Order pickers spend much of a shift pushing loaded trolleys to packing. They need a top load warehouse picking robot: a self-driving carrier with two open levels, onto which they lift totes by hand, and which then drives to packing and back to its charger. It works indoors on dry concrete, in aisles shared with people, under ISO 3691-4 for driverless trucks. Staff need a touchscreen, a key and an emergency stop in front, and another stop behind. A spent battery must come out without unloading the robot.

The robot backs onto the site's existing dock. Its two contacts stand 68 mm apart, 91 mm above the floor, with free space below them.

| Need | Target or limit |
|---|---|
| Volume | 200 a year |
| Load, lower and upper level | 500 kg and 50 kg |
| Tote on each level | 600 x 400 mm, up to 350 mm high |
| Height of lower and upper level | at most 350 mm; 650 to 850 mm |
| Push by hand at the upper level | 200 N, no lasting bend |
| Empty mass | at most 250 kg |
| Length, width, height | at most 950, 850, 900 mm |
| Turning circle | at most 1.3 m |
| Laden speed, slope | 1.4 m/s, 3% |
| Laden stop from 1.4 m/s, level floor | within 1.0 m |
| Step in the floor | 3 mm, both ways |
| Ground clearance, laden | at least 20 mm |
| Supply, rated drive power | 48 V, 1.5 kW |
| Run time, driving a third of it | 16 h |
| Sideways error at the dock | up to 10 mm |
| Low obstacle touched at 0.1 m/s, front or rear | stops before a part that can't give way reaches it |

# The design

**What the numbers ask for**

Laden, the robot weighs 250 + 500 + 50 = 800 kg, or 7.85 kN. I take 2% rolling resistance and a tyre friction of 0.6.

- Climbing 3% takes 7,850 x 0.05 = 390 N. Pulling away at 0.3 m/s² adds 240 N, so the drive must give 630 N.
- Stopping from 1.4 m/s within 1.0 m takes 0.98 m/s², or 784 N. I set the ramp at 1.2 m/s², or 960 N.

Grip therefore decides more than motor power.

**Turning and grip**

1. **Two driven wheels near the middle, steered by their speed difference.** A fixed axle 250 mm behind the middle, with a steered wheel in front, sweeps a circle of about 1.5 m with this body. With the axle near the middle the furthest corner is 594 mm away, so the circle is 1.19 m.

2. **Each drive wheel shares a rocker with a front caster.** Drive wheels on springs between four casters push equally hard at any load. With half the empty weight on them they grip with 1,225 x 0.6 = 735 N, too little for the 1.2 m/s² ramp, which needs 803 N even after 157 N of rolling resistance. On a rocker, grip grows with the load. The pivot lies 115 mm ahead of the axle. Driving forward, with the load mid-rack, the pivots carry 250/397 of the weight and the wheels 87/202 of that: 2.1 kN, which grips with about 1,280 N.

3. **The pivots lie well forward, so the tyres slide before the body pitches.** The load's centre is 147 mm behind them and about 443 mm above them. It would tip at 9.81 x 147/443 = 3.3 m/s², while the tyres slide at 1.6.

4. **The rear casters are sprung.** A 3 mm step under one of them shifts 220 x 3/2 = 330 N across the robot, so both drive wheels stay loaded. The rockers let each wheel move 8 mm down and 12 mm up, between rubber buffers.

**Drive units**

5. **Two 750 W, 48 V servo motors with 20:1 planetary reducers.** Each wheel gets 2.39 x 20 x 0.9 = 43 N m and needs 630 x 0.1/2 = 32. At 3,000 rpm the 200 mm wheel runs at 1.57 m/s. The 108 N m peak stays just inside the reducer's 110.

6. **The wheel runs on its own bearings.** A hollow C45 axle turns in two 6007 bearings, and the reducer's keyed shaft brings only torque. The wheel's centre is 4 mm outside the outer bearing's centre, so driving straight ahead that bearing takes 1.08 times the wheel load, about 1.15 kN.

7. **A 30 mm pivot pin in two bronze bushes.** It carries 2.5 kN at rest. I allow 5 kN for bumps, which bends the pin to about 120 N/mm² at the outer bush.

**Carrying 500 kg low and 50 kg high**

8. **A welded steel chassis.** The pivots load the 12 mm base plate with 2.5 kN x 76 mm = 190 N m. Across a strip as long as the pivot block that is about 88 N/mm², and 176 at 5 kN. An 8 mm plate would yield. Above it, even with all 500 kg spread along one 40 x 40 x 6 cross member, stress is about 56 N/mm² at its weakest section.

9. **The shelf stands on two bent plate frames.** The shelf is 740 mm long and the deck only 538, so the legs lean 30 degrees inward to their feet. Straight posts would land off the deck. The sides stay open, with 416 mm of height above the rails. The frames are S355, for margin: 50 kg at one end plus the 200 N push gives 227 N/mm² in 5 mm legs. On both levels, bars 20 mm high hold a tote mid-rack, with 3 mm of play round a full base. Without them it could slide out at the sides, or forward into the pitching margin. A 350 mm tote passes over them with 46 mm to spare under the shelf.

**Touching things**

10. **The whole nose is the bumper.** A rubber strip would guard one height only. Here skirt, scanner slot and nose are one shell on two profile rails, which gives 30 mm. Two springs return it with 35 N each, and cams open two switches after 6 mm. With 50 ms of delay the robot stops in 6 + 5 + 4 = 15 mm from 0.1 m/s. The skirt comes down to 26 mm, below the base plate's 30; at 38 mm, low things would pass under it to the plate. That keeps 6 mm above the clearance limit for worn tyres and steps, or 4 mm on the thinnest shims. On the thickest the skirt lies at 28 mm, and a full load lifts the nose by 2 more. A 5 mm lip on each side makes the skirt as wide as the covers behind, which would otherwise be the first to meet things there. At full stroke 27 mm stays open between lip and cover, enough for a finger.

11. **A bought safety edge runs across the tail.** It stands 61 mm further out than the charging strips and passes below the dock's contacts. At 730 mm it is as long as the covers are wide; 600 mm would leave 65 mm open on each side. Its underside lies at 32 mm. Laden in reverse it sinks by 7 mm, and in a hard stop by up to 5 more, which leaves 20. It trips at 8 mm of its 33, and the robot stops in 17.

12. **Laser scanners look forward and back.** The front one sees about 230 degrees through a 56 mm slot. Ultrasonic safety sensors in the side recesses watch the flanks.

**Power and leads**

13. **A 48 V, 60 Ah pack** gives 2,880/16 = 180 W on average. Controls take about 80 W. Laden driving takes about 275 W for a third of the time, or 92 W.

14. **The battery slides out at the back**, below the deck, through a hatch behind the door and the tail. Two dowels put the tail and its scanner back in place.

15. **Charging strips of 50 x 20 mm** keep 15 mm beyond the middle of a contact that lands 10 mm off centre.

16. **Moving leads get loops.** The nose's 13 leads hang between two clamping combs, which takes up the stroke. The motor leads have slack for the rockers.

**Making 200 a year**

- Plates and covers are laser-cut and folded, then welded where needed. At this volume dies and casting patterns would stand idle, and these shapes need only plain bends and, in the nose, a rolled bow.
- Frame members are sawn from tube and bar, then drilled and tapped after welding, so distortion doesn't move the threads. Tote stops and the skirt's lips are sawn from flat bar and stitch-welded on.
- Pivot blocks are bored in one pass and welded in on one mandrel, to keep the bushes in line.
- Carriers are flame-cut and milled. Pins, axles, housings and spacers are turned.
- Bought: motors, reducers, wheels, casters, bearings, bushes, profile rails, safety edge, battery, sensors and controls.

**Putting it together**

1. Weld the chassis, ream the tail's dowel holes together with the base plate, then coat.
2. Press in the bushes. Build each rocker on the bench with hub, motor and caster, slide it in from the side and hold it with one M10 screw.
3. Fit wheels, rear casters, servo drives, battery tray and the prewired electrical plate.
4. Slide in the bumper on shims of 3 to 7 mm, which take up welding error under the deck. Screw it from below.
5. Fit rear panel, battery, tail and door, then deck, rack and side covers.
6. Test brakes, bumper and safety edge under load.

For service, a rocker comes out sideways as one unit, with the side cover and bumper off.

**Check against the brief**

- Volume: not shown. The processes suit 200 a year; shop hours and cost are still to be worked out.
- Loads: static strength met for loads at mid-rack, 176 of 235 N/mm² in the base plate with bumps. Fatigue at the pivot blocks' welds must be calculated before release.
- Totes: met. The side opening is about 460 mm long. A full 600 mm base overlaps each 5 mm high side rail by 4 mm.
- Level heights: met, 300 of 350 mm, and 746 within 650 to 850.
- Hand push: met, 227 of 355 N/mm². Sway is to be tested.
- Empty mass: estimated at 247 kg, which leaves 3 kg; to be weighed, and the deck lightened if it is over.
- Size: met, 845 x 756 x 798 of 950 x 850 x 900 mm.
- Turning circle: met, 1.19 of 1.3 m, set by the ends of the safety edge.
- Speed and slope: met, 1.57 m/s against 1.4, and 43 N m against 32.
- Stop: met on paper, 0.82 m plus 0.07 m of delay; to be tested.
- 3 mm step: missed in reverse from a standstill, otherwise to be tested. Laden, the drive wheels stay loaded, but lifting both front casters onto it from a standstill takes about 1.2 kN, nearly all the grip. In reverse both rear casters take 3,420 x 0.41 = 1.4 kN, against about 1.26 kN of grip: they need larger wheels. Empty, the rear springs rest on their stops and a caster may lift, so their preload must be balanced against the clearance.
- Clearance: met at steady speed, about 24 mm at the tail, where the springs sag most in reverse. A hard stop in reverse takes 3 to 4 mm more, which leaves it at the limit, with nothing for worn tyres: it needs stiffer rear springs or a higher tail, then a test.
- 48 V and 1.5 kW: met, two 48 V motors of 750 W.
- Run time: not shown. 172 of 180 W drains 96% of the pack and leaves little for starts or ageing; a larger pack or charging between trips has to be sized, then tested.
- Dock error: to be tested with the dock. At 10 mm off centre, the 730 mm safety edge needs 750 mm of free width below the contacts.
- Low obstacles: met across the full 730 mm, front and rear, for things more than 30 mm high in front and 32 mm behind. Missed for lower things, which pass under to the wheels or, behind, to the base plate. The scanners look over the top of such low things, and the 20 mm clearance leaves little room for lower guards: does the site have such things on its floor?
- Screen, key, stops: met, with two stops in front and one behind.
- Battery change: met; deck, rack and totes stay. The door's bottom screws lie behind the safety edge and need an angled key.
- ISO 3691-4: to be assessed.

Weak spots, all still open:

- The rack and its stop button reach further forward than the bumper's corners, so the front scanner is the guard at every speed. It looks at one low height and misses what hangs above, so the rack needs a sensor at its own height.
- I estimate that only about 240 kg may stand at one edge of the deck; the limit must be calculated and marked there.
- A load further forward eats into the pitching margin. The stops keep a tote mid-rack, but not what is in it: how far off centre its contents may lie has to be worked out before release.

design.py (build123d, millimetres) builds the pieces and their assembly, and ends with product, the parts list, where each made piece names the folder of its shop programs. Its other words: bodies: what moves as one, the first standing still; joins: how the copies of a body hold; joints: a tree, each at 0 in the pose drawn; stops: copies that meet at the end of a range; couples: gears, screws, belts and cables; followers: pushed along until they touch; rolls: how it runs on the floor; springs: their two ends; cables: drawn only; order: each copy with the way it comes from, and how far; show: about six seconds of the product at work; along: threaded on before the wire is fixed; bends: pressed aside as the other moves; carries: the load of its use; yearly: how many are made in a year; spec: the ratings, loads, sizes and flows of such a product; drives: what moves each axis; tools: tool points with their payload; unit: two parts of one bought reducer or screw; tolerances: datums, sizes and fits that matter, by piece. Part 1 of 4:

FILE: design.py
"""Top load warehouse picking robot: a differential-drive carrier with a deck and a shelf.

z is up, the nose points to -y, and the origin lies on the floor under the middle of the drive axle.
"""
from math import atan2, cos, degrees, radians, sin, sqrt, tan

from build123d import *


# ---------------------------------------------------------------- body
HALF, FLANK = 360, 365          # half the width of the nose, and of the side covers that it slides into
NOSE, SEAM, TAIL = -355, -98, 345
BOW_R, BOW_ANGLE = 2000, 9.5    # the bowed front, and its sweep to each side
SKIN = 2                        # cover sheet, and its inner bend radius
BRIGHT = 1.5                    # polished stainless plates
WELD_GAP = 0.2
RELIEF = 1.5                    # corner relief of folded trays
EDGE_BREAK = 0.3                # on the sheets that a hand meets: brushed on both faces before bending and coating
Z_HEM, Z_SKIRT, Z_SLOT, Z_NOSE, Z_TOP = 38, 140, 196, 285, 292
Z_SKIRT_HEM = 26                # below the base plate, so that low things meet the skirt first
DECK_GAP = 1.2                  # to the covers, which carry none of its load
Z_COVER = Z_TOP - DECK_GAP
NOTCH_HALF, Z_NOTCH = 40, 120   # scanner notch in the skirt
BAY_HALF, Z_BAY = 150, 222      # control bay between the pods
SONAR_X, Z_SONAR = (183, 293), 246
BUTTON_HOLE = 22.3              # IEC 60947-5-1 panel hole
POD_SCREWS = [(186, -333), (347, -311)]
BAR_SCREW_X, BAR_SCREW_Y = (112, 240), -201
RECESS_Y, Z_RECESS = (-30, 70), 238
PLUG_AT, PLUG_HOLE = (12, 136), 28
PANEL_AT, PANEL_SLOPE = (0, -285, 245), 20
PANEL_BACK = 74
SCREEN_V, SCREEN_CUT = 22, (119, 93)    # cut-out of a 4.3 inch touchscreen
BUTTON_X, BUTTON_V = 106, 17
PANEL_SCREW_X, PANEL_SCREW_V = 135, (-55, 4, 63)
SCANNER_Y, Z_SCANNER = -315, 109

# ---------------------------------------------------------------- deck and rack
DECK_HALF, DECK_Y, DECK_T = 367, (-191, 347), 8
Z_DECK = Z_TOP + DECK_T
WELL_Y, WELL, WELL_DEPTH, WELL_SCREW_X = -122, (110, 66), 17, 66
SEAL_T, SEAL_GAP = 1.5, 1.2             # flat rubber, free and squeezed
RACK_Y, RACK_T, RACK_R = 32, 5, 6       # middle of the rack, its plate and bend radius
SHELF_L, SHELF_HALF, Z_SHELF = 740, 377, 746
SHELF_SIDE, SHELF_END = 25, 30          # flange heights
SHELF_SCREW_PITCH, Z_SHELF_SCREW = 216, 730
STIFFENER_X = 190
Z_FRAME, Z_ARCH, Z_KNEE, LEAN = 798, 627, 540, 30
FRAME_HALF, KNEE_HALF, ARCH_HALF, FRAME_CORNER = 380, 369, 308, 45
RAIL_X, RAIL_L = (296, 358), 280
FRAME_SLOT_X, FRAME_SLOT_Z = (-272, 120), (667, 710)
LABEL_X, LABEL = 211, (112, 40, 1)
Z_BELL, BELL = 755, (40, 32)
RACK_BUTTON = (320, 686)
RACK_SCREW_X, FOOT_SCREWS, RAIL_SCREWS = 320, (170, 208), (0, 138)
TOTE, TOTE_PLAY, TOTE_STOP = (600, 400), 3, (270, 5, 20)        # low bars hold a tote mid-rack on both levels
GROMMET_X, GROMMET_Y, GROMMET_HOLE, GROMMET_ROOM = 343, 160, 16, 22     # a plug passes beside the other lead

# ---------------------------------------------------------------- chassis
Z_BASE, BASE_T, BASE_FRONT = 30, 12, -308
Z_FLOOR = Z_BASE + BASE_T
WALL_AT, WALL_L, WALL_T, WALL_R = (154, 151), 192, 8, 10
TAB_AT, TAB_L, TAB_H, TAB_PLAY = 40, 40, 8, 0.2     # each leg of a wall keys into base and pad
# The rear casters are sprung, so that a step in the floor under one of them leaves both drive wheels loaded.
CASTER_AT, CASTER = (255, 252), dict(d=80, height=125, trail=30, plate=(135, 110), holes=(105, 80))
CASTER_PLATE, CASTER_PIVOT, CASTER_SWING = 6, (-30, -78), 11.5      # the arm's pivot from the middle of the plate; degrees for 12 mm
CASTER_SPRING = (32, -68, -23)          # its diameter, and the heights of its seats
PAD_T = 10
Z_PAD = CASTER["height"] + PAD_T
TUBE, TUBE_WALL, TUBE_R = 40, 6, 8      # the two top rails are solid bar of this size
Z_TUBE = Z_TOP - TUBE
TOP_RAIL_X, FRONT_POST_AT, FRONT_POST = 312, (223, -69), (40, 20)
CROSS_Y = (-59, 171, TAIL - SKIN - TUBE / 2)
FRAME_FRONT, FRAME_BACK = -157, TAIL - SKIN
CROSS_HALF = TOP_RAIL_X - TUBE / 2
PILLARS, PILLAR_D, Z_PILLAR = [(s * 190, y) for y in (-156, 66) for s in (1, -1)], 14, 175

# ---------------------------------------------------------------- covers and tail
Z_RAIL_FITTINGS = 270                   # the fittings on the sides of the top frame
Z_SIDE_SCREWS, RECESS_SCREW, Z_RECESS_SCREW, SIDE_SENSOR_HOLE = (152, 235), 38, 282, 22.5
# A second sensor in each recess looks aft along the cover, over the ground that the rear corner sweeps in a turn.
FLANK_SENSOR_AT, FLANK_SENSOR_HOLE, FLANK_HEAD, FLANK_AIM = (-13, 263), 12.5, (19, 29), 25
PANEL_BAR, PANEL_BAR_Y = (6, 230, 20), -58      # bears on the base plate behind the wheel
REAR_SCREW_X, EDGE_SCREW_X, DOOR_SCREW_X = (190, 275), (180, 275), 135
HATCH_HALF, DOOR_HALF, Z_DOOR = 153, 163, 280
TAIL_Y, TAIL_T, TAIL_HALF, TAIL_FOOT = (313, 386), 3, 85, 115
TAIL_SCREWS = [(s * 103, y) for y in (356, 378) for s in (1, -1)]
# Two dowels put the tail and its scanner back in their place after a change of battery; one plug carries its charge leads and its safety edge.
# Their holes are reamed through foot and base plate together, so each tail stays with its chassis.
TAIL_DOWELS, DOWEL, DOWEL_SLIP, TAIL_SOCKET_AT = [(s * 103, 367) for s in (1, -1)], (5, 10), 5.02, (330, 76)
# The robot docks backward, so a safety edge runs across the tail, and stands further out than the strips and the rack.
BEAM, BEAM_WALL, BEAM_HOLE, BEAM_SCREW_X, Z_BEAM = (730, 30, 20), 2.5, 11, (120, 335), 47
EDGE_LEAD = 4                           # its lead leaves so far above the middle, clear of the base plate
SAFETY_RAIL_T, SAFETY_RUBBER = 12, 48
EDGE_FOOT_Y, EDGE_NECK, EDGE_BARB = 9.5, (3, 2), (4.2, 4)        # the rubber's two barbed feet: width and depth
REAR_SCANNER_Y, GUARD_HALF, Z_GUARD, Z_HOOD, HOOD_T = 355, 35, 150, 200, 5
RACK_SOCKET_Y, RACK_SOCKET_HOLES = -62, 32

# ---------------------------------------------------------------- drive units
WHEEL_D, WHEEL_W, WHEEL_X = 200, 50, 324
Z_AXLE = WHEEL_D / 2
RATIO, MOTOR_NM, MOTOR_PEAK_NM, MOTOR_RPM, EFFICIENCY = 20, 2.39, 6, 3000, 0.9
WHEEL_NM, WHEEL_PEAK_NM = (round(torque * RATIO * EFFICIENCY) for torque in (MOTOR_NM, MOTOR_PEAK_NM))
CARRIER_X, CARRIER_T, CARRIER_MID = 248, 40, 50     # inner face, thickness, half height at the bore
PILOT_D, HUB_PCD = 80, 100              # output face of a size 90 planetary reducer
SHAFT_D, KEY, KEYWAY_TO = 20, 6, 12.8   # DIN 6885 key 6 x 6
REDUCER_L, MOTOR_PCD = 112, 90
MOTOR_L, BRAKE_L, ENCODER_L = 74, 28, 24
BEARING = (35, 62, 14)                  # 6007
BEARING_Z = (14, 65)                    # this and the next: outward from the carrier's inner face
HUB_Z, HUB_FLANGE = (8, 84), (120, 10)
AXLE_FLANGE_Z, AXLE_FLANGE, WHEEL_PILOT, WHEEL_PCD, WEB_T = 85, (80, 8), 40, 60, 8
FIT, PRESS = 0.04, 0.02                 # off the shaft of each sliding fit; off the seat of each pressed one

# ---------------------------------------------------------------- rockers
# Each carrier is a rocker between its drive wheel and a front caster, so the wheels take 30 % of any load that lies mid-rack.
# The pivots lie so far forward that the tyres slide before the body can pitch, even with the load 100 mm ahead of its place.
PIVOT_Y, Z_PIVOT, PIVOT_D = -115, 72, 30
DROOP, BUMP = 4, 6                      # degrees: the wheel 8 mm down and 12 mm up
PIVOT_BLOCK, BLOCK_NOSE = (90, 55, 76), 28      # along y, z and between the spot faces; from the bore to its front
SPOT_FACE = (46, 1)                     # cut at both ends with the bore, to 0.05 in length
BUSH, BUSH_FLANGE, END_PLAY = (PIVOT_D, 36, 25), (42, 3), 0.5
PIVOT_HEAD, PIVOT_CAP, PIVOT_THREAD = (36, 5), (44, 5), 24
FRONT_CASTER_AT, FRONT_CASTER = (CARRIER_X + CARRIER_T / 2, -230), dict(d=80, height=105, trail=28, plate=(85, 105), holes=(60, 80))
ROCKER_PAD_W, ROCKER_PAD_Y, ROCKER_PAD_T, CARRIER_NOSE = 100, (-283, -123), 12, -175
ROCKER_SCREWS, ROCKER_THREAD = [(x, y) for x in (-10, 10) for y in (-163, -137)], 16
BUFFER, BUFFER_AT, BUFFER_SEAT = (25, 15), (270, 100), 16       # the carrier's tail swings between one on the base and one under the caster pad
PAD_TONGUE = (255, 295)

# ---------------------------------------------------------------- bumper
# Skirt and nose are one shell on two profile rails: whatever it meets, at any height, pushes it straight back.
BUMPER_TRAVEL, SHELL_END = 30, SEAM + 4
SKIRT_LIP, LIP_Y = (FLANK - HALF, 30, 40), -170         # as wide as the covers; at full stroke a finger still fits between
SLOT_FRONT, SLOT_KNEE_X, SLOT_END = -214, 205, (HALF - SKIN - WELD_GAP, -136)
LIGHT_HOLES, Z_LIGHT = 124, 150
TRACK, TRACK_X, TRACK_Y, TRACK_SCREWS = (23, 160, 22), 164, -312, (20, 80, 140)     # size 25 profile rail, tapped from below
RUNNER, RUNNER_Y, RUNNER_FLANGE, RUNNER_HOLES = (70, 84, 36), -269, 14, (57, 45)    # its flange block
SHIM_T = 5                              # under each rail and its guide; chosen from 3 to 7, so that the top plate's screws pass 3 mm under the deck
BRACKET_T, BRACKET_HALF, BRACKET_WING, Z_BRACKET_TOP = 6, 202, -330, 190
WINDOW_X, Z_WINDOW = 124, 134           # the bracket's windows, in which the switches stand
Z_TRACK = Z_FLOOR + SHIM_T
Z_BRACKET = Z_TRACK + RUNNER[2]
CAM_X, CAM_LIFT, CAM_ANGLE = 49, 4.5, 30        # the windows' inner edges open both switches after 6 mm
BUMPER_X, Z_PIN, PIN_D, BOSS = 76, Z_TRACK + 16, 12, (25, 12, 32)
GUIDE, GUIDE_Y, GUIDE_BORE, GUIDE_POCKET = (60, 50, 30), -301, 13.5, (20, 35)
GUIDE_SCREW_X, SWITCH_HOLES, ROLLER_D = 20, 25, 12
BUMPER_SPRING = dict(wire=1.6, outer=18, coils=13, free=95, fitted=GUIDE_POCKET[1] + BUMPER_TRAVEL)     # 35 N fitted, 70 N at the stop
RIB_W, RIB_T = 10, 3
NOSE_STOP, Z_NOSE_BUFFER, BUFFER_SQUEEZE = (60, 10, 30), 264, 4     # behind each pod a rubber buffer takes the last of the stroke
# The nose's leads hang in a loop between two combs, one on the bracket and one on the electrical plate.
NOSE_LEADS, LEAD_D, LEAD_PITCH, Z_LOOP = 13, 4, 6, 110
COMB, COMB_X, Z_COMB, COMB_HOLES, COMB_LIFT = (96, 14, 11), -6, 160, 86, 6

# ---------------------------------------------------------------- supply and controls
BATTERY, BATTERY_Y = (294, 232, 192), 53
BATTERY_BACK = BATTERY_Y + BATTERY[1]
Z_BATTERY = Z_FLOOR + SKIN
# Two screws just inside the hatch hold both the stop and the strap, which hooks over the pack's rear edge.
TRAY_SCREW, TRAY_END, STOP_SCREW, STOP_END = (172, 120), 312, (133, 302), 318
STOP_T, STRAP_T, STRAP_W, STRAP_PAD, PAD_SQUEEZE = 8, 5, 40, 6, 2
STRAP_OPENING = (118, 212)              # half width and top: it passes over the pack's plugs and handle
SCANNER_HOLES, SCANNER_BLOCK = 40, (60, 50, Z_SCANNER - Z_BRACKET - BRACKET_T)
DRIVE_AT, DRIVE_HOLES = (92, -133), (102, 60)
RESISTOR_Y, RESISTOR_HOLES = -100, [(26, -30), (-26, 10)]
PLATE_HALF, PLATE_Y, PLATE_T, PLATE_NOTCH = 200, (-165, 45), 3, (-120, 48, -100)
PLATE_FLANGE_Y, PLATE_FLANGE, PLATE_RELIEF = -122, (100, 30), 10       # carries the fixed comb
Z_PLATE = Z_PILLAR + PLATE_T
DIN_X, DIN_Y, DIN_H = (-190, 100), -4, 7.5      # top hat rail 35 x 7.5, EN 60715
BOARD, BOARD_CORNER, BOARD_AT, BOARD_HOLES, STANDOFF = (130, 80, 1.6), 3, (116, -122), (120, 70), 8
MODULES = {"Wifi client": (-172, 30), "Ethernet switch": (-124, 60), "Safety controller": (-35, 110), "Terminal block": (60, 70)}     # place on the rail, width
UNITS = {"Converter": (Z_PLATE, [(150, -10)]), "Inertial sensor": (Z_PLATE, [(-150, -132)]), "Contactor": (Z_FLOOR, [(-222, 121), (222, 121)]),
         "Computer": (Z_PAD, [(-240, 245)]), "Power block": (Z_PAD, [(240, 225)]), "Fuse holder": (Z_PAD, [(313, 250)])}
UNIT_HOLES = {"Converter": [(0, -45), (0, 45)], "Inertial sensor": [(0, -26), (0, 26)], "Contactor": [(-26, 14), (26, 14)],
              "Computer": [(x, y) for x in (-46, 46) for y in (-20, 20)], "Power block": [(-46, 0), (46, 0)], "Fuse holder": [(-26, 0), (26, 0)]}
FAN_AT, FAN_HOLES, ISOLATOR_AT, ISOLATOR_HOLES = (-248, 195), 71.5, (252, 205), 48
SOUNDER_AT, RESET_AT, ANTENNA_AT, INLET_AT = (-183, 160), (-183, 227), (192, 165), (192, 228)
Z_CHARGE, CHARGE_BLOCK, CHARGE_HOLES = 91, (164, 34, 14), (146, 16)
CHARGE_STRIP, STRIP_X, STRIP_HOLES, STRIP_SUNK, WASHER_T = (50, 20, 10), 34, 34, 5, 1.6
# Each lug is clamped to its strip through a copper sleeve, under a disc spring; the block lies outside that joint.
SLEEVE, DISC_SPRING, LUG_T = (6.4, 12, 18), (6.4, 14, 1.5), 1       # DIN 6796 for M6, drawn flat as tightened

# Metric coarse threads: pitch and clearance hole.
PITCH = {3: 0.5, 4: 0.7, 5: 0.8, 6: 1, 8: 1.25, 10: 1.5, 12: 1.75}
CLEAR = {3: 3.4, 4: 4.5, 5: 5.5, 6: 6.6, 8: 9, 10: 11}
SUNK = 13.5                     # countersink for ISO 10642 M6
CLINCH_HOLE, STANDOFF_HOLE, LEAD_IN = 5.4, 4.2, 0.5

UP, DOWN, FRONT, BACK, RIGHT, LEFT = (0, 0, 1), (0, 0, -1), (0, -1, 0), (0, 1, 0), (1, 0, 0), (-1, 0, 0)
SIDES = (1, -1)
CORNERS = [(1, 1), (-1, 1), (1, -1), (-1, -1)]
STANDING = (Align.CENTER, Align.CENTER, Align.MIN)
CUT = Mode.SUBTRACT


# ================================================================ features that many pieces share
def block(x0, x1, y0, y1, z0, z1, mode=Mode.ADD):
    with Locations((x0, y0, z0)):
        Box(x1 - x0, y1 - y0, z1 - z0, align=Align.MIN, mode=mode)


def pegs(points, along, d, length, mode=Mode.ADD):
    with Locations(*[Plane(origin=p, z_dir=along) for p in points]):
        Cylinder(d / 2, length, align=STANDING, mode=mode)


def holes(points, along, d, depth):
    pegs(points, along, d, depth, CUT)


def drilled(points, along, d, depth):
    """Blind holes that end in a 118 degree point."""
    holes(points, along, d, depth)
    with Locations(*[Plane(origin=Vector(p) + Vector(along) * depth, z_dir=along) for p in points]):
        Cone(d / 2, 0, d / 2 / tan(radians(59)), align=STANDING, mode=CUT)


def tapped(points, along, d, depth):
    """Blind threads, drilled three pitches deeper."""
    drilled(points, along, round(d - PITCH[d], 1), depth + 3 * PITCH[d])
    holes(points, along, d, depth)


def lead_in(points, along, d):
    with Locations(*[Plane(origin=p, z_dir=along) for p in points]):
        Cone(d / 2 + LEAD_IN, d / 2, LEAD_IN, align=STANDING, mode=CUT)


def grid(w, h):
    return [(sx * w / 2, sy * h / 2) for sx, sy in CORNERS]


def pair(x, *rest):
    return [(x, *rest), (-x, *rest)]


def circle_of(d, count, start=0):
    return [(d / 2 * cos(radians(start + 360 * k / count)), d / 2 * sin(radians(start + 360 * k / count))) for k in range(count)]


def outline(points, plane=Plane.XY):
    """A polygon; a third number rounds that corner."""
    with BuildSketch(plane) as sketch:
        with BuildLine():
            Polyline(*[p[:2] for p in points], close=True)
        make_face()
        for x, y, radius in [p for p in points if len(p) == 3]:
            fillet(sketch.vertices().sort_by_distance((x, y, 0))[0], radius)
    return sketch.sketch


def both_halves(points):
    """The right half of an outline, and its mirror image."""
    return [*points, *[(-p[0], *p[1:]) for p in reversed(points)]]


def folded(points, t, radius, plane=Plane.XY):
    """The section of a folded sheet: one face follows the points, and the metal lies to their left."""
    points = [Vector(p) for p in points]
    ways = [(b - a).normalized() for a, b in zip(points, points[1:])]
    near, far = [], []
    for k, p in enumerate(points):
        before, after = ways[max(k - 1, 0)], ways[min(k, len(ways) - 1)]
        q = p + Vector(UP).cross(before + after) * (t / (1 + before.dot(after)))
        turn = before.cross(after).Z
        radii = [[], []] if abs(turn) < 1e-6 else [[radius + t], [radius]] if turn > 0 else [[radius], [radius + t]]
        near.append((p.X, p.Y, *radii[0]))
        far.append((q.X, q.Y, *radii[1]))
    return outline(near + far[::-1], plane)


def break_edges(sheet, size):
    """Chamfers outline and cut-outs on both faces of a sheet; size 0 leaves them as the laser cuts them."""
    if not size:
        return
    edges = {face: set(face.edges()) for face in sheet.faces()}
    skins, rim = list(sheet.faces().sort_by(SortBy.AREA)[-2:]), set()
    for face in skins:          # each skin runs on through its bends
        for edge in edges[face]:
            beside = next(other for other in edges if edge in edges[other] and other != face)
            if face.normal_at(edge @ 0.5).get_angle(beside.normal_at(edge @ 0.5)) > 1:
                rim.add(edge)
            elif beside not in skins:
                skins.append(beside)
    chamfer([edge for edge in sheet.edges() if edge in rim and not edge.is_closed], size)


def turned(profile, mode=Mode.ADD):
    """Revolves (diameter, z) corners about z."""
    revolve(outline([(d / 2, z) for d, z in profile], Plane.XZ), Axis.Z, mode=mode)


def chamfered(d, z, size):
    """The chamfered end at z of a shaft that runs on toward the sign of size."""
    return [(d - 2 * abs(size), z), (d, z + size)]


def groove(d, z0, z1):
    turned([(d, z0), (2 * d, z0), (2 * d, z1), (d, z1)], CUT)


def sleeve(bore, d, length, edge=0.5):
    return [(bore, 0), (d - 2 * edge, 0), (d, edge), (d, length - edge), (d - 2 * edge, length), (bore, length)]


def bowed(inset, y_end):
    """The plan of the nose, inset from its outer face, back to y_end."""
    radius, sweep, x = BOW_R - inset, radians(BOW_ANGLE), HALF - inset
    end = (radius * sin(sweep), NOSE + BOW_R - radius * cos(sweep))
    corner_y = end[1] + (x - end[0]) * tan(sweep)
    with BuildSketch() as plan:
        with BuildLine():
            ThreePointArc((-end[0], end[1]), (0, NOSE + inset), end)
            for s in SIDES:
                FilletPolyline((s * end[0], end[1]), (s * x, corner_y), (s * x, y_end), radius=max(2 * SKIN - inset, SKIN))
            Line((x, y_end), (-x, y_end))
        make_face()
    return plan.sketch


def bow_y(x, inset=0):
    return NOSE + BOW_R - sqrt((BOW_R - inset) ** 2 - x ** 2)


def bow_normal(x):
    return (x / BOW_R, (bow_y(x) - NOSE - BOW_R) / BOW_R, 0)


def tube(length):
    """Square tube along z from 0."""
    with BuildSketch() as section:
        RectangleRounded(TUBE, TUBE, TUBE_R)
        RectangleRounded(TUBE - 2 * TUBE_WALL, TUBE - 2 * TUBE_WALL, TUBE_R - TUBE_WALL, mode=CUT)
    extrude(section.sketch, length)


def rounded_plate(w, h, radius, z0, z1, mode=Mode.ADD):
    with BuildSketch(Plane.XY.offset(z0)) as plan:
        RectangleRounded(w, h, radius)
    extrude(plan.sketch, z1 - z0, mode=mode)


def prism(across_flats, z0, z1, mode=Mode.ADD):
    with BuildSketch(Plane.XY.offset(z0)) as plan:
        RegularPolygon(across_flats / 2, 6, major_radius=False)
    extrude(plan.sketch, z1 - z0, mode=mode)


# ================================================================ chassis
def unit_screws(z):
    """Where the screws of the units that stand at this height go."""
    return [(x + u, y + v) for name, (at, places) in UNITS.items() if at == z for x, y in places for u, v in UNIT_HOLES[name]]


BUFFERS = pair(*BUFFER_AT)
RESISTOR_SCREWS = [(x, RESISTOR_Y + y) for x, y in RESISTOR_HOLES]
BASE_THREADS = {
    4: [(s * DRIVE_AT[0] + x, DRIVE_AT[1] + y) for s in SIDES for x, y in grid(*DRIVE_HOLES)] + RESISTOR_SCREWS + unit_screws(Z_FLOOR),
    6: pair(*TRAY_SCREW) + pair(*STOP_SCREW) + BUFFERS + TAIL_SCREWS}
# The bumper's rails and guides are screwed from below, and slide out with it at the front.
GUIDE_SCREWS = pair(GUIDE_SCREW_X, GUIDE[1] / 2)
GUIDE_FEET = [(s * BUMPER_X + x, GUIDE_Y + y) for s in SIDES for x, y in GUIDE_SCREWS]
TRACK_FEET = [(s * TRACK_X, TRACK_Y + y) for s in SIDES for y in TRACK_SCREWS]
EDGE_THREADS, EDGE_DEPTH = pair(DOOR_SCREW_X, FRAME_BACK, BASE_T / 2), 12
PILLAR_HOLE = PILLAR_D + 0.4


def tab_notches(x, y, s, near, far, t):
    """For the two tabs of a caster wall whose corner lies at (x, y); near and far count from its outer face."""
    start, end = TAB_AT - TAB_PLAY, TAB_AT + TAB_L + TAB_PLAY
    for (u0, u1), (v0, v1) in (((start, end), (near, far)), ((near, far), (start, end))):
        block(*sorted((s * (x + u0), s * (x + u1))), y + v0, y + v1, 0, t, CUT)


def make_base_plate(edge=EDGE_BREAK):
    spine, arm, tip, tongue = WALL_AT[0] + WALL_T + 2, WALL_AT[1] + WALL_T + 2, FLANK - SKIN - 0.5, TAIL_FOOT + 1
    wheel_x, wheel_y, hub_x, gusset = WHEEL_X - WHEEL_W / 2 - 5, 92, CARRIER_X - 2, 50
    nose, wing, waist, rear = TRACK_X + 18, PIVOT_Y - BLOCK_NOSE - 7, PIVOT_Y - BLOCK_NOSE + PIVOT_BLOCK[0] + 4, BUFFER_AT[1] - 2 * BUFFER_SEAT
    half = [(nose, BASE_FRONT, 6), (nose, wing - gusset, 10), (nose + gusset, wing, 10), (hub_x, wing, 2), (hub_x, waist, 2), (hub_x - 10, waist, 6), (hub_x - 10, rear, 6),
            (wheel_x, rear, 6), (wheel_x, wheel_y, 8), (tip, wheel_y, 2), (tip, arm, 2), (spine, arm, 12), (spine, FRAME_BACK, 2),
            (tongue, FRAME_BACK), (tongue, TAIL_Y[1] + TAIL_T - 1, 6)]
    with BuildPart() as plate:
        extrude(outline(both_halves(half)), BASE_T, dir=UP)
        for s in SIDES:
            tab_notches(*WALL_AT, s, -TAB_PLAY, 2 * WALL_T, BASE_T)
        holes(PILLARS, UP, PILLAR_HOLE, BASE_T)
        holes(TAIL_DOWELS, UP, DOWEL_SLIP, BASE_T)
        for size, points in BASE_THREADS.items():
            holes(points, UP, size, BASE_T)
            lead_in(points, UP, size)
        with Locations(*[Plane(origin=p, z_dir=DOWN) for p in GUIDE_FEET + TRACK_FEET]):
            CounterSinkHole(CLEAR[6] / 2, SUNK / 2, BASE_T, 90)
        tapped(EDGE_THREADS, FRONT, 5, EDGE_DEPTH)
        break_edges(plate, edge)
    return plate.part


def make_caster_wall():
    h = CASTER["height"] - Z_FLOOR
    with BuildPart() as wall:
        extrude(folded([(0, WALL_L), (0, 0), (WALL_L, 0)], WALL_T, WALL_R), h, dir=UP)
        block(TAB_AT, TAB_AT + TAB_L, 0, WALL_T, -TAB_H, h + TAB_H)
        block(0, WALL_T, TAB_AT, TAB_AT + TAB_L, -TAB_H, h + TAB_H)
    return wall.part


def on_pad(points):
    """One pad serves both sides, so it has the holes of both."""
    return sorted({(abs(x) - WALL_AT[0], y - WALL_AT[1]) for x, y in points})


PAD_THREADS = {10: on_pad((CASTER_AT[0] + x, CASTER_AT[1] + y) for x, y in grid(*CASTER["holes"])), 6: on_pad(BUFFERS), 4: on_pad(unit_screws(Z_PAD))}
PAD_EDGE_THREADS = [(x - WALL_AT[0], WALL_L, PAD_T / 2) for x in EDGE_SCREW_X]


def make_caster_pad():
    (left, right), front = [x - WALL_AT[0] for x in PAD_TONGUE], BUFFER_AT[1] - BUFFER_SEAT - WALL_AT[1]
    tongue = [(left, 0, 6), (left, front, 6), (right, front, 6), (right, 0, 6)]
    with BuildPart() as pad:
        extrude(outline([(0, 0, WALL_R + WALL_T), *tongue, (WALL_L, 0), (WALL_L, WALL_L, 10), (0, WALL_L)]), PAD_T, dir=UP)
        tab_notches(0, 0, 1, 0, WALL_T + TAB_PLAY, PAD_T)
        for size, points in PAD_THREADS.items():
            holes(points, UP, size, PAD_T)
        tapped(PAD_EDGE_THREADS, FRONT, 5, EDGE_DEPTH)
    return pad.part


# Tubes and rails lie along z; each hole is (mouth, way in, thread). All are drilled in the welded chassis.
Z_BLOCK_TOP = Z_FLOOR + PIVOT_BLOCK[1]
POST_L, FRONT_POST_L, TOP_RAIL_L, CROSS_L = Z_TUBE - Z_PAD, Z_TUBE - Z_BLOCK_TOP, FRAME_BACK - FRAME_FRONT, 2 * CROSS_HALF
RAIL_THREAD, FITTINGS_V = {4: 8, 6: 12}, Z_RAIL_FITTINGS - Z_TUBE - TUBE / 2
RECESS_MID = sum(RECESS_Y) / 2
TOE_SCREW_Y = RACK_Y - FOOT_SCREWS[1]       # ahead of the rails: tapped in the deck
RACK_SCREW_Y = [RACK_Y - FOOT_SCREWS[0], *RAIL_SCREWS, *[RACK_Y + y for y in FOOT_SCREWS]]
POST_HOLES = [((0, TUBE / 2, z - Z_PAD), FRONT, 6) for z in Z_SIDE_SCREWS]
CROSS_HOLES = [((0, -TUBE / 2, CROSS_HALF), BACK, 6)]     # vents the tube in welding, and takes the coater's hook
REAR_CROSS_HOLES = [((TUBE / 2, FITTINGS_V, CROSS_HALF + s * x), LEFT, 5) for x in (DOOR_SCREW_X, *REAR_SCREW_X) for s in SIDES]


def rail_side(side, y, z=Z_RAIL_FITTINGS):
    """A point on the outer face of the right (1) or left (-1) rail."""
    return (-side * TUBE / 2, z - Z_TUBE - TUBE / 2, y - FRAME_FRONT)


def top_rail_holes(side):
    return ([((side * (TOP_RAIL_X - RACK_SCREW_X), TUBE / 2, y - FRAME_FRONT), FRONT, 6) for y in RACK_SCREW_Y]
            + [(rail_side(side, RECESS_MID + s * RECESS_SCREW, Z_RECESS_SCREW), (side, 0, 0), 6) for s in SIDES]
            + [((0, Z_NOSE_BUFFER - Z_TUBE - TUBE / 2, 0), UP, 6)]
            + [(rail_side(side, RACK_SOCKET_Y + s * RACK_SOCKET_HOLES / 2), (side, 0, 0), 4) for s in SIDES])


def tapped_tube(length, threads):
    with BuildPart() as member:
        tube(length)
        for mouth, way, size in threads:
            holes([mouth], way, size, TUBE_WALL + 2)
    return member.part


def make_post():
    return tapped_tube(POST_L, POST_HOLES)


def make_front_post():
    with BuildPart() as post:
        Box(*FRONT_POST, FRONT_POST_L, align=STANDING)
    return post.part


def make_cross_member():
    return tapped_tube(CROSS_L, CROSS_HOLES)


def make_rear_cross_member():
    return tapped_tube(CROSS_L, CROSS_HOLES + REAR_CROSS_HOLES)


def make_top_rail_right():
    with BuildPart() as rail:
        Box(TUBE, TUBE, TOP_RAIL_L, align=STANDING)
        for mouth, way, size in top_rail_holes(1):
            tapped([mouth], way, size, RAIL_THREAD[size])
        holes([rail_side(1, RECESS_MID)], RIGHT, SIDE_SENSOR_HOLE, TUBE)
        holes([rail_side(1, *FLANK_SENSOR_AT)], RIGHT, FLANK_SENSOR_HOLE, TUBE)
    return rail.part


def make_top_rail_left():
    return mirror(make_top_rail_right(), Plane.YZ)


PILLAR_L, PILLAR_THREAD = Z_PILLAR - Z_BASE, 14


def make_pillar():
    with BuildPart() as pillar:
        Cylinder(PILLAR_D / 2, PILLAR_L, align=STANDING)
        tapped([(0, 0, PILLAR_L)], DOWN, 6, PILLAR_THREAD)
    return pillar.part


def make_pivot_block():
    """Its bore lies along z, from one spot face to the other; the front post stands on its rear end."""
    (long, _, length), (spot, deep) = PIVOT_BLOCK, SPOT_FACE
    with BuildPart() as pivot:
        block(Z_FLOOR - Z_PIVOT, Z_BLOCK_TOP - Z_PIVOT, -BLOCK_NOSE, long - BLOCK_NOSE, -deep, length + deep)
        holes([(0, 0)], UP, BUSH[1], length)
        for z, out, inward in ((0, DOWN, UP), (length, UP, DOWN)):
            holes([(0, 0, z)], out, spot, deep)
            lead_in([(0, 0, z)], inward, BUSH[1])
    return pivot.part


# ================================================================ drive unit
# Its pieces have z outward along the axle and x up.
HUB_HOLES, WHEEL_HOLES, MOTOR_HOLES = circle_of(HUB_PCD, 4, 45), circle_of(WHEEL_PCD, 6, 30), circle_of(MOTOR_PCD, 4, 45)
PIVOT_AT, Z_PAD_SEAT = (Z_PIVOT - Z_AXLE, -PIVOT_Y), FRONT_CASTER["height"]
PAD_SEAT_THREADS = [(Z_PAD_SEAT - Z_AXLE, -y, CARRIER_T / 2 + x) for x, y in ROCKER_SCREWS]


def stop_face(z, swing):
    """The two ends of the carrier's face that lies flat on a buffer at this height when it has swung so far."""
    return [tuple(Vector(BUFFER_AT[1] + s * BUFFER_SEAT - PIVOT_Y, z - Z_PIVOT).rotate(Axis.Z, -swing) + Vector(PIVOT_Y, Z_PIVOT))[:2] for s in (-1, 1)]


def carrier_outline(seat):
    """Seen from the side; seat gives the (y, z) corners under the caster's pad."""
    (heel, sole), (root, tip) = stop_face(Z_FLOOR + BUFFER[1], -DROOP), stop_face(CASTER["height"] - BUFFER[1], BUMP)
    low, high = Z_FLOOR + 4, Z_AXLE + CARRIER_MID
    side = [*seat, (CARRIER_NOSE, 76), (PIVOT_Y - 25, low), (42, low), (*heel, 10), sole, tip, (*root, 4),
            (CARRIER_MID, high), (-CARRIER_MID, high), (ROCKER_PAD_Y[1] + 10, Z_PAD_SEAT, 10)]
    return outline([(z - Z_AXLE, -y, *radius) for y, z, *radius in side])


def make_carrier():
    with BuildPart() as carrier:
        extrude(carrier_outline([(CARRIER_NOSE, Z_PAD_SEAT)]), CARRIER_T, dir=UP)
        for (x, y), d in (((0, 0), PILOT_D), (PIVOT_AT, PIVOT_D)):
            holes([(x, y)], UP, d, CARRIER_T)
            lead_in([(x, y, 0)], UP, d)
            lead_in([(x, y, CARRIER_T)], DOWN, d)
        holes(HUB_HOLES, UP, CLEAR[8], CARRIER_T)
        tapped(PAD_SEAT_THREADS, LEFT, 10, ROCKER_THREAD)
    return carrier.part


PIVOT_RUN = PIVOT_BLOCK[2] + 2 * BUSH_FLANGE[1] + END_PLAY
# The pin's seat is r6 in the carrier's H7 bore; its journal leaves room for the bushes, which close as they are pressed in.
PIVOT_SEAT_D, PIVOT_RUN_D, PIVOT_RELIEF = PIVOT_D + 0.04, PIVOT_D - 2 * PRESS - FIT, (PIVOT_D - 1, CARRIER_T - 2, CARRIER_T)


def make_pivot_pin():
    head, top = PIVOT_HEAD[0], CARRIER_T + PIVOT_HEAD[1]
    with BuildPart() as pin:        # pressed into the carrier; its journal runs in the two bushes
        turned([(0, -PIVOT_RUN), *chamfered(PIVOT_RUN_D, -PIVOT_RUN, 1), (PIVOT_RUN_D, 0), (PIVOT_SEAT_D, 0), (PIVOT_SEAT_D, CARRIER_T),
                (head, CARRIER_T), *chamfered(head, top, -1)[::-1], (0, top)])
        groove(*PIVOT_RELIEF)
        tapped([(0, 0, -PIVOT_RUN)], UP, 10, PIVOT_THREAD)
    return pin.part


def make_pivot_cap():
    with BuildPart() as cap:
        Cylinder(PIVOT_CAP[0] / 2, PIVOT_CAP[1], align=STANDING)
        Hole(CLEAR[10] / 2)
    return cap.part


ROCKER_PAD_HOLES = [(x, y - FRONT_CASTER_AT[1]) for x, y in ROCKER_SCREWS]


def make_rocker_pad():
    """Its origin lies on the caster's swivel."""
    with BuildPart() as pad:
        with BuildSketch():
            with Locations((0, sum(ROCKER_PAD_Y) / 2 - FRONT_CASTER_AT[1])):
                RectangleRounded(ROCKER_PAD_W, ROCKER_PAD_Y[1] - ROCKER_PAD_Y[0], 10)
        extrude(amount=ROCKER_PAD_T)
        holes(grid(*FRONT_CASTER["holes"]), UP, 10, ROCKER_PAD_T)
        holes(ROCKER_PAD_HOLES, UP, CLEAR[10], ROCKER_PAD_T)
    return pad.part


BUFFER_STUD = 10


def make_buffer():
    with BuildPart() as buffer:
        turned([(0, -BUFFER_STUD), (6, -BUFFER_STUD), (6, 0), (BUFFER[0], 0), *chamfered(*BUFFER, -1)[::-1], (0, BUFFER[1])])
    return buffer.part


HUB_NOSE_D, HUB_SHOULDER_D, HUB_GROOVE = 76, 55, (65, 2.15)     # groove for a DIN 472 circlip 62
HUB_GROOVE_Z = BEARING_Z[1] + BEARING[2]


HUB_PILOT = [*chamfered(PILOT_D - FIT, HUB_Z[0], 1), (PILOT_D - FIT, CARRIER_T), (HUB_FLANGE[0], CARRIER_T)]
HUB_NOSE = [*chamfered(HUB_NOSE_D, HUB_Z[1], -1), (HUB_NOSE_D, CARRIER_T + HUB_FLANGE[1]), (HUB_FLANGE[0], CARRIER_T + HUB_FLANGE[1])]
HUB_SEAT_D = BEARING[1] + 0.02          # H7: the standing outer rings slide in, between shoulder and circlip
HUB_BORE = [(HUB_SEAT_D + 2, HUB_Z[1]), (HUB_SEAT_D, HUB_Z[1] - 1), (HUB_SEAT_D, BEARING_Z[0]), (HUB_SHOULDER_D, BEARING_Z[0]), (HUB_SHOULDER_D, HUB_Z[0])]


def make_hub_housing():
    with BuildPart() as housing:
        turned(HUB_PILOT + HUB_NOSE[::-1] + HUB_BORE)
        holes([(0, 0, HUB_GROOVE_Z)], UP, *HUB_GROOVE)
        holes([(x, y, CARRIER_T) for x, y in HUB_HOLES], UP, CLEAR[8], HUB_FLANGE[1])
    return housing.part


AXLE_D, AXLE_SHOULDER_D, AXLE_GROOVE = BEARING[0] + 0.01, 42, (33, 1.6)     # k5 seat; groove for a DIN 471 circlip 35
AXLE_RELIEF_D, AXLE_RELIEF_Z = 26, 44
AXLE_FACE = AXLE_FLANGE_Z + AXLE_FLANGE[1]
AXLE_END = AXLE_FACE + WEB_T - 1


AXLE_SEAT = [*chamfered(AXLE_D, HUB_Z[0], 1), (AXLE_D, HUB_GROOVE_Z), (AXLE_SHOULDER_D, HUB_GROOVE_Z), (AXLE_SHOULDER_D, AXLE_FLANGE_Z), (AXLE_FLANGE[0], AXLE_FLANGE_Z)]
AXLE_PILOT = [*chamfered(WHEEL_PILOT - FIT, AXLE_END, -1), (WHEEL_PILOT - FIT, AXLE_FACE), (AXLE_FLANGE[0], AXLE_FACE)]
AXLE_RELIEF = [(AXLE_RELIEF_D, AXLE_END), (AXLE_RELIEF_D, AXLE_RELIEF_Z), (SHAFT_D, AXLE_RELIEF_Z)]
AXLE_BORE = [(SHAFT_D + 2 * LEAD_IN, HUB_Z[0]), (SHAFT_D, HUB_Z[0] + LEAD_IN)]


def make_axle():
    with BuildPart() as axle:
        turned(AXLE_SEAT + AXLE_PILOT[::-1] + AXLE_RELIEF + AXLE_BORE[::-1])
        groove(AXLE_GROOVE[0], BEARING_Z[0] - AXLE_GROOVE[1], BEARING_Z[0])
        block(0, KEYWAY_TO, -KEY / 2, KEY / 2, HUB_Z[0], AXLE_RELIEF_Z, CUT)
        holes([(x, y, AXLE_FLANGE_Z) for x, y in WHEEL_HOLES], UP, 8, AXLE_FLANGE[1])
    return axle.part


SPACER = (BEARING[0] + 0.3, AXLE_SHOULDER_D, BEARING_Z[1] - BEARING_Z[0] - BEARING[2])


def make_bearing_spacer():
    with BuildPart() as spacer:
        turned(sleeve(*SPACER))
    return spacer.part


def ring(bore, d, length, edge=0.3):
    with BuildPart() as piece:
        turned(sleeve(bore, d, length, edge))
    return piece.part


def make_carrier_bush():        # s7 outside; z = 0 is the underside of its flange
    (bore, d, length), (flange, t) = BUSH, BUSH_FLANGE
    with BuildPart() as bush:
        turned([(bore, t - length), *chamfered(d + 2 * PRESS, t - length, 0.5), (d + 2 * PRESS, 0), (flange, 0), (flange, t), (bore + 1, t), (bore, t - 0.5)])
    return bush.part


def make_bearing_inner_ring():
    bore, _, w = BEARING
    with BuildPart() as inner:
        turned([(bore, 0.6), (bore + 1.2, 0), (44, 0), (44, 4), (41, 6), (41, w - 6), (44, w - 4), (44, w), (bore + 1.2, w), (bore, w - 0.6)])
    return inner.part


def make_bearing_outer_ring():
    _, d, w = BEARING
    with BuildPart() as outer:      # with its balls and lip seals
        turned([(44.1, 0.5), (54, 0.5), *sleeve(54, d, w, 0.6), (54, w - 0.5), (44.1, w - 0.5), (44.1, w - 4), (41.1, w - 6), (41.1, 6), (44.1, 4)])
    return outer.part


def circlip(bore, d, t):
    with BuildPart() as clip:
        Cylinder(d / 2, t, align=STANDING)
        holes([(0, 0)], UP, bore, t)
        block(-d, 0, -4, 4, 0, t, CUT)
    return clip.part


def make_axle_circlip():
    return circlip(AXLE_GROOVE[0], 41, 1.5)


def make_hub_circlip():
    return circlip(55, HUB_GROOVE[0], 2)


def make_wheel_centre():
    z0, z1 = WHEEL_X - WHEEL_W / 2 - CARRIER_X, AXLE_FACE + WEB_T
    with BuildPart() as centre:
        turned([(WHEEL_PILOT, AXLE_FACE + 1), (WHEEL_PILOT + 2, AXLE_FACE), (146, AXLE_FACE), (152, AXLE_FACE - 4), (154, z0), (170, z0), (170, z1), (WHEEL_PILOT, z1)])
        holes([(x, y, AXLE_FACE) for x, y in WHEEL_HOLES], UP, CLEAR[8], WEB_T)
        holes([(x, y, AXLE_FACE) for x, y in circle_of(116, 6)], UP, 22, WEB_T)
    return centre.part


def make_tyre():
    return ring(170, WHEEL_D, WHEEL_W, 3)


def make_reducer_case():
    """Size 90, two stages; its output face is z = 0."""
    with BuildPart() as case:
        rounded_plate(90, 90, 6, -10, 0)
        pegs([(0, 0, 34 - REDUCER_L)], UP, PILOT_D - FIT, REDUCER_L - 31)
        rounded_plate(80, 80, 6, -REDUCER_L, 34 - REDUCER_L)
        holes([(0, 0, -REDUCER_L)], UP, 70, 4)
        holes([(0, 0, -REDUCER_L)], UP, 32.1, 40)
        holes([(0, 0, 40 - REDUCER_L)], UP, 62, 20)
        holes([(0, 0, 60 - REDUCER_L)], UP, 20, 3)
        holes([(0, 0, 63 - REDUCER_L)], UP, 62, 23)
        holes([(0, 0, -30)], UP, 25.1, 33)
        holes([(x, y, -10) for x, y in HUB_HOLES], UP, 8, 10)
        holes([(x, y, -REDUCER_L) for x, y in MOTOR_HOLES], UP, 6, 14)
    return case.part


def make_reducer_input():
    with BuildPart() as sun:        # keyed hub, first stage and second sun
        turned([(19.02, 5), (32, 5), (32, 40.05), (60, 40.05), (60, 59.95), (14, 59.95), (14, 80), (0, 80), (0, 36), (19.02, 36)])
        block(0, 12.3, -KEY / 2, KEY / 2, 5, 36, CUT)
    return sun.part


KEY_Z, KEY_L = 9, 28


def make_reducer_output():
    with BuildPart() as shaft:      # second stage and output shaft
        turned([(0, 80.1 - REDUCER_L), (14.2, 80.1 - REDUCER_L), (14.2, 63.05 - REDUCER_L), (60, 63.05 - REDUCER_L), (60, -26.05), (25, -26.05),
                (25, 4), (SHAFT_D - 0.02, 4), (SHAFT_D - 0.02, 39), (SHAFT_D - 2, 40), (0, 40)])
        block(6.5, SHAFT_D, (PRESS - KEY) / 2, (KEY - PRESS) / 2, KEY_Z, KEY_Z + KEY_L, CUT)
    return shaft.part


def make_key():
    with BuildPart() as key:
        Box(KEY, KEY, KEY_L, align=STANDING)
    return key.part


PLUG_HEIGHT, PLUG_HALF = 50, 16
MOTOR_PLUGS = (-MOTOR_L / 2, -MOTOR_L - BRAKE_L / 2, -MOTOR_L - BRAKE_L - 10)     # from the motor's face


def motor_plug(z, d):
    pegs([(36, 0, z)], RIGHT, d - 2, PLUG_HEIGHT - 36)
    pegs([(PLUG_HEIGHT, -PLUG_HALF, z)], BACK, d, 2 * PLUG_HALF)


def make_motor_stator():
    """80 mm servo flange with a 70 mm spigot; its face is z = 0."""
    with BuildPart() as stator:
        rounded_plate(80, 80, 6, -10, 0)
        pegs([(0, 0, -MOTOR_L)], UP, 78, MOTOR_L)
        pegs([(0, 0, 0)], UP, 70 - FIT, 3)
        holes([(0, 0, 10 - MOTOR_L)], UP, 43, MOTOR_L - 24)
        holes([(0, 0, -MOTOR_L)], UP, 20.1, MOTOR_L + 3)
        holes([(x, y, -10) for x, y in MOTOR_HOLES], UP, CLEAR[6], 10)
        motor_plug(MOTOR_PLUGS[0], 18)
    return stator.part


def make_motor_rotor():
    tail = -MOTOR_L - BRAKE_L
    with BuildPart() as rotor:      # with its brake disc and code disc
        turned([(0, tail - 13), (44, tail - 13), (44, tail - 11), (10, tail - 11), (10, -MOTOR_L - 8), (58, -MOTOR_L - 8), (58, -MOTOR_L - 3),
                (20, -MOTOR_L - 3), (20, 10.05 - MOTOR_L), (42, 10.05 - MOTOR_L), (42, -14.05), (20, -14.05), (20, 4), (19, 4), (19, 35), (0, 35)])
        block(6, 12, -KEY / 2, KEY / 2, 8, 33)      # its key
    return rotor.part


def make_motor_brake():
    with BuildPart() as brake:
        turned([(12, -BRAKE_L), (78, -BRAKE_L), (78, 0), (40, 0), (40, -2.8), (62, -2.8), (62, -8.2), (12, -8.2)])
        motor_plug(MOTOR_PLUGS[1] + MOTOR_L, 12)
    return brake.part


def make_motor_encoder():
    with BuildPart() as encoder:
        turned([(0, -ENCODER_L), (72, -ENCODER_L), (78, 3 - ENCODER_L), (78, 0), (50, 0), (50, -15), (0, -15)])
        motor_plug(MOTOR_PLUGS[2] + MOTOR_L + BRAKE_L, 14)
    return encoder.part

# ================================================================ casters
def caster_plate(caster):
    with BuildPart() as plate:
        rounded_plate(*caster["plate"], 8, -CASTER_PLATE, 0)
        pegs([(0, 0, 0)], DOWN, 74, 17)
        pegs([(0, 0, 0)], DOWN, 20, 24)
        pegs([(0, 0, -23)], DOWN, 30, 2)
        holes(grid(*caster["holes"]), DOWN, CLEAR[10], CASTER_PLATE)
    return plate.part


def fork(cheek, pin):
    """The swivel's lower race with two cheeks, and the pin between them."""
    pegs([(0, 0, -17.1)], DOWN, 72, 5.8)
    for x in (-21.5, 17.5):
        extrude(outline([(-28, -20), (28, -20), *cheek], Plane.YZ.offset(x)), 4, dir=RIGHT)
    pegs([(-21.5, *pin)], RIGHT, 12, 43)
    holes([(0, 0, 0)], DOWN, 20.1, 25)


def caster_axle(caster):
    return caster["trail"], caster["d"] / 2 - caster["height"]


def make_front_caster_fork():
    trail, axle = caster_axle(FRONT_CASTER)
    with BuildPart() as piece:
        fork([(trail + 16, axle - 16, 12), (trail - 14, axle - 16, 10)], (trail, axle))
    return piece.part


def make_front_caster_wheel():
    d = FRONT_CASTER["d"]
    with BuildPart() as wheel:
        half = [(12.1, 17.4), (30, 17.4), (32, 8), (d - 28, 8), (d - 24, 16), (d - 6, 16), (d, 12)]
        turned([(d, -z) for d, z in half] + half[::-1])
    return wheel.part


CASTER_SPRING_Y, ARM_HALF = CASTER["trail"] + 2, 50


def make_caster_fork():
    (_, low, high), (y, z) = CASTER_SPRING, CASTER_PIVOT
    with BuildPart() as piece:
        fork([(y + 14, z - 14, 10), (-ARM_HALF, z - 14, 10), (-ARM_HALF, low + 8)], CASTER_PIVOT)
        block(-17.5, 17.5, 16, ARM_HALF, high, -17.1)               # the spring's upper seat
        block(-17.5, 17.5, -ARM_HALF, 8 - ARM_HALF, low, low + 8)       # the arm's heel bears against it from below
    return piece.part


def make_caster_arm():
    (trail, axle), top = caster_axle(CASTER), CASTER_SPRING[1]
    with BuildPart() as arm:
        extrude(outline([(-ARM_HALF, top), (ARM_HALF, top), (trail + 14, axle - 14, 10), (CASTER_PIVOT[0] - 10, CASTER_PIVOT[1] - 12, 8)], Plane.YZ), 17.4, both=True)
        pegs([(-21.9, trail, axle)], RIGHT, 24, 43.8)
        holes([(-22, *CASTER_PIVOT)], RIGHT, 12.1, 44)
        holes([(-22, trail, axle)], RIGHT, 15.1, 44)
    return arm.part


def make_caster_spring():
    d, low, high = CASTER_SPRING
    with BuildPart() as spring:
        Cylinder(d / 2, high - low, align=STANDING)
        Hole(d / 2 - 7)
    return spring.part


def make_caster_wheel():        # twin wheels, on their axle
    d = CASTER["d"]
    with BuildPart() as wheel:
        half = [(0, 44), (30, 44), (32, 38), (d - 24, 38), (d - 22, 44), (d - 4, 44), (d, 42), (d, 24), (d - 4, 22), (15, 22)]
        turned([(d, -z) for d, z in half] + half[::-1])
    return wheel.part


# ================================================================ bumper
def bowed_wall(height):
    extrude(bowed(0, SHELL_END), height, dir=UP)
    extrude(bowed(SKIN, SHELL_END + 1), height, dir=UP, mode=CUT)


def notch(half, z0, z1):
    """A cut through the middle of the bow, square to the sheet."""
    reach = [(half + d * half / BOW_R, bow_y(half) - d) for d in (3, -5)]
    extrude(outline(both_halves([(reach[0][0], NOSE - 5), *reach]), Plane.XY.offset(z0)), z1 - z0, dir=UP, mode=CUT)


def shell_floor():
    """Fills the bow as far as the slot wall."""
    slope, far = (SLOT_END[1] - SLOT_FRONT) / (SLOT_END[0] - SLOT_KNEE_X), HALF + 10
    extrude(bowed(SKIN + WELD_GAP, SHELL_END), SKIN, dir=UP)
    extrude(outline(both_halves([(SLOT_KNEE_X, SLOT_FRONT), (far, SLOT_FRONT + slope * (far - SLOT_KNEE_X)), (far, 0)])), SKIN, dir=UP, mode=CUT)


def make_skirt(edge=EDGE_BREAK):
    with BuildPart() as skirt:
        bowed_wall(Z_SKIRT - Z_SKIRT_HEM)
        notch(NOTCH_HALF, Z_NOTCH - Z_SKIRT_HEM, Z_SKIRT)
        break_edges(skirt, edge)
    return skirt.part


def make_skirt_lip():
    with BuildPart() as lip:
        Box(*SKIRT_LIP, align=STANDING)
        chamfer(lip.edges(), 1)
    return lip.part


SCANNER_ROOM = SCANNER_Y + 65


def make_slot_floor(edge=EDGE_BREAK):
    with BuildPart() as floor:
        shell_floor()
        extrude(outline(both_halves([(NOTCH_HALF, NOSE - 5), (NOTCH_HALF, SCANNER_ROOM, 6)])), SKIN, dir=UP, mode=CUT)
        break_edges(floor, edge)
    return floor.part


def make_skirt_rib():           # from the bracket to the skirt's corner, above the caster's reach
    with BuildPart() as rib:
        extrude(bowed(SKIN + WELD_GAP, bow_y(HALF) + RIB_W + 8), RIB_T, dir=UP)
        extrude(bowed(SKIN + RIB_W, SEAM), RIB_T, dir=UP, mode=CUT)
        split(bisect_by=Plane.YZ.offset(BRACKET_HALF + WELD_GAP), keep=Keep.TOP)
    return rib.part


def make_bumper_boss():         # hangs under the bracket; z = 0 takes the spring
    w, t, h = BOSS
    with BuildPart() as boss:
        block(-w / 2, w / 2, Z_BRACKET - Z_PIN - h, Z_BRACKET - Z_PIN, 0, t)
        holes([(0, 0)], UP, 10, t)
    return boss.part


SWITCH_Y = GUIDE_Y + GUIDE[1] / 2
RUNNER_SCREWS, SCANNER_SCREWS = [(s * TRACK_X + x, RUNNER_Y + y) for s in SIDES for x, y in grid(*RUNNER_HOLES)], pair(SCANNER_HOLES / 2, SCANNER_Y)
BRACKET_BACK = SLOT_FRONT + SKIN + BRACKET_T
BRACKET_COMB_SCREWS = [(COMB_X + s * COMB_HOLES / 2, BRACKET_BACK, Z_COMB - Z_BRACKET) for s in SIDES]


def make_bumper_bracket():
    back, foot, height = BRACKET_BACK, SWITCH_Y - 2, Z_BRACKET_TOP - Z_BRACKET
    crest = foot - CAM_LIFT / tan(radians(CAM_ANGLE))
    window = [(WINDOW_X, back), (WINDOW_X, BRACKET_WING, 3), (CAM_X + CAM_LIFT, BRACKET_WING, 3), (CAM_X + CAM_LIFT, crest), (CAM_X, foot), (CAM_X, back)]
    with BuildPart() as bracket:
        extrude(folded([(NOSE, 0), (back, 0), (back, height)], BRACKET_T, BRACKET_T, Plane.YZ), BRACKET_HALF, both=True)
        extrude(bowed(SKIN + WELD_GAP, SHELL_END), height, dir=UP, mode=Mode.INTERSECT)
        for s in SIDES:
            extrude(outline([(s * x, *rest) for x, *rest in window]), Z_WINDOW - Z_BRACKET, dir=UP, mode=CUT)
        holes(RUNNER_SCREWS, UP, 6, BRACKET_T)
        holes(SCANNER_SCREWS, UP, CLEAR[4], BRACKET_T)
        holes(BRACKET_COMB_SCREWS, FRONT, 4, BRACKET_T)
    return bracket.part


def make_bumper_shim():
    inner, outer, guide_back, back = BUMPER_X - GUIDE[0] / 2, TRACK_X + TRACK[0] / 2, GUIDE_Y + GUIDE[1], TRACK_Y + TRACK[1]
    with BuildPart() as shim:
        extrude(outline([(inner, BASE_FRONT, 3), (outer, BASE_FRONT, 3), (outer, back, 3), (outer - TRACK[0], back, 3), (outer - TRACK[0], guide_back, 6),
                         (inner, guide_back, 3)]), SHIM_T, dir=UP)
        holes([p for p in GUIDE_FEET + TRACK_FEET if p[0] > 0], UP, CLEAR[6], SHIM_T)
    return shim.part


def track_section(play):
    half, h = TRACK[0] / 2 + play, TRACK[2] + play
    return outline(both_halves([(half, 0), (half, 5), (half - 3.5, 8), (half - 3.5, 12 - play), (half, 15 - play), (half, h - 2), (half - 2, h)]), Plane.XZ)


TRACK_THREAD = 12


def make_bumper_rail():
    with BuildPart() as rail:
        extrude(track_section(0), TRACK[1], dir=BACK)
        holes([(0, y) for y in TRACK_SCREWS], UP, 6, TRACK_THREAD)
    return rail.part


def make_bumper_runner():       # with its balls and end seals
    w, length, h = RUNNER
    with BuildPart() as runner:
        block(-TRACK[0], TRACK[0], -length / 2, length / 2, 5.5, h - 1)
        block(-w / 2, w / 2, -29, 29, h - RUNNER_FLANGE, h)
        extrude(track_section(0.05), length / 2, both=True, mode=CUT)
        holes([(x, y, h) for x, y in grid(*RUNNER_HOLES)], DOWN, CLEAR[6], RUNNER_FLANGE)
    return runner.part


GUIDE_THREAD, SWITCH_THREAD = 17, 11
SWITCH_SCREWS = [(x, y + s * SWITCH_HOLES / 2) for x, y in GUIDE_SCREWS for s in SIDES]       # either hand


def make_bumper_guide():
    (w, length, h), mouth = GUIDE, [(0, 0, Z_PIN - Z_TRACK)]
    with BuildPart() as guide:
        block(-w / 2, w / 2, 0, length, 0, h)
        holes(mouth, BACK, GUIDE_BORE, length)
        holes(mouth, BACK, *GUIDE_POCKET)
        lead_in(mouth, BACK, GUIDE_POCKET[0])
        tapped(GUIDE_SCREWS, UP, 6, GUIDE_THREAD)
        tapped([(x, y, h) for x, y in SWITCH_SCREWS], DOWN, 4, SWITCH_THREAD)
    return guide.part


def make_bumper_spring():
    with BuildPart() as spring:
        Cylinder(BUMPER_SPRING["outer"] / 2, BUMPER_SPRING["fitted"], align=STANDING)
        Hole(BUMPER_SPRING["outer"] / 2 - BUMPER_SPRING["wire"])
    return spring.part


PIN_L = GUIDE[1] + BUMPER_TRAVEL


def make_guide_pin():           # ISO 7379 shoulder screw
    with BuildPart() as pin:
        turned([(0, -PIN_L - 16), (10, -PIN_L - 16), (10, -PIN_L), (PIN_D - FIT, -PIN_L), (PIN_D - FIT, 0), (18, 0), (18, 9), (0, 9)])
        prism(6, 4, 9, CUT)
    return pin.part


# ================================================================ nose
SLOT_ANGLE = degrees(atan2(SLOT_END[1] - SLOT_FRONT, SLOT_END[0] - SLOT_KNEE_X))
LIGHTS = [Plane(origin=(s * (SLOT_KNEE_X + SLOT_END[0]) / 2, (SLOT_FRONT + SLOT_END[1]) / 2, Z_LIGHT),
                x_dir=(cos(radians(SLOT_ANGLE)), s * sin(radians(SLOT_ANGLE)), 0),
                z_dir=(s * sin(radians(SLOT_ANGLE)), -cos(radians(SLOT_ANGLE)), 0)) for s in SIDES]
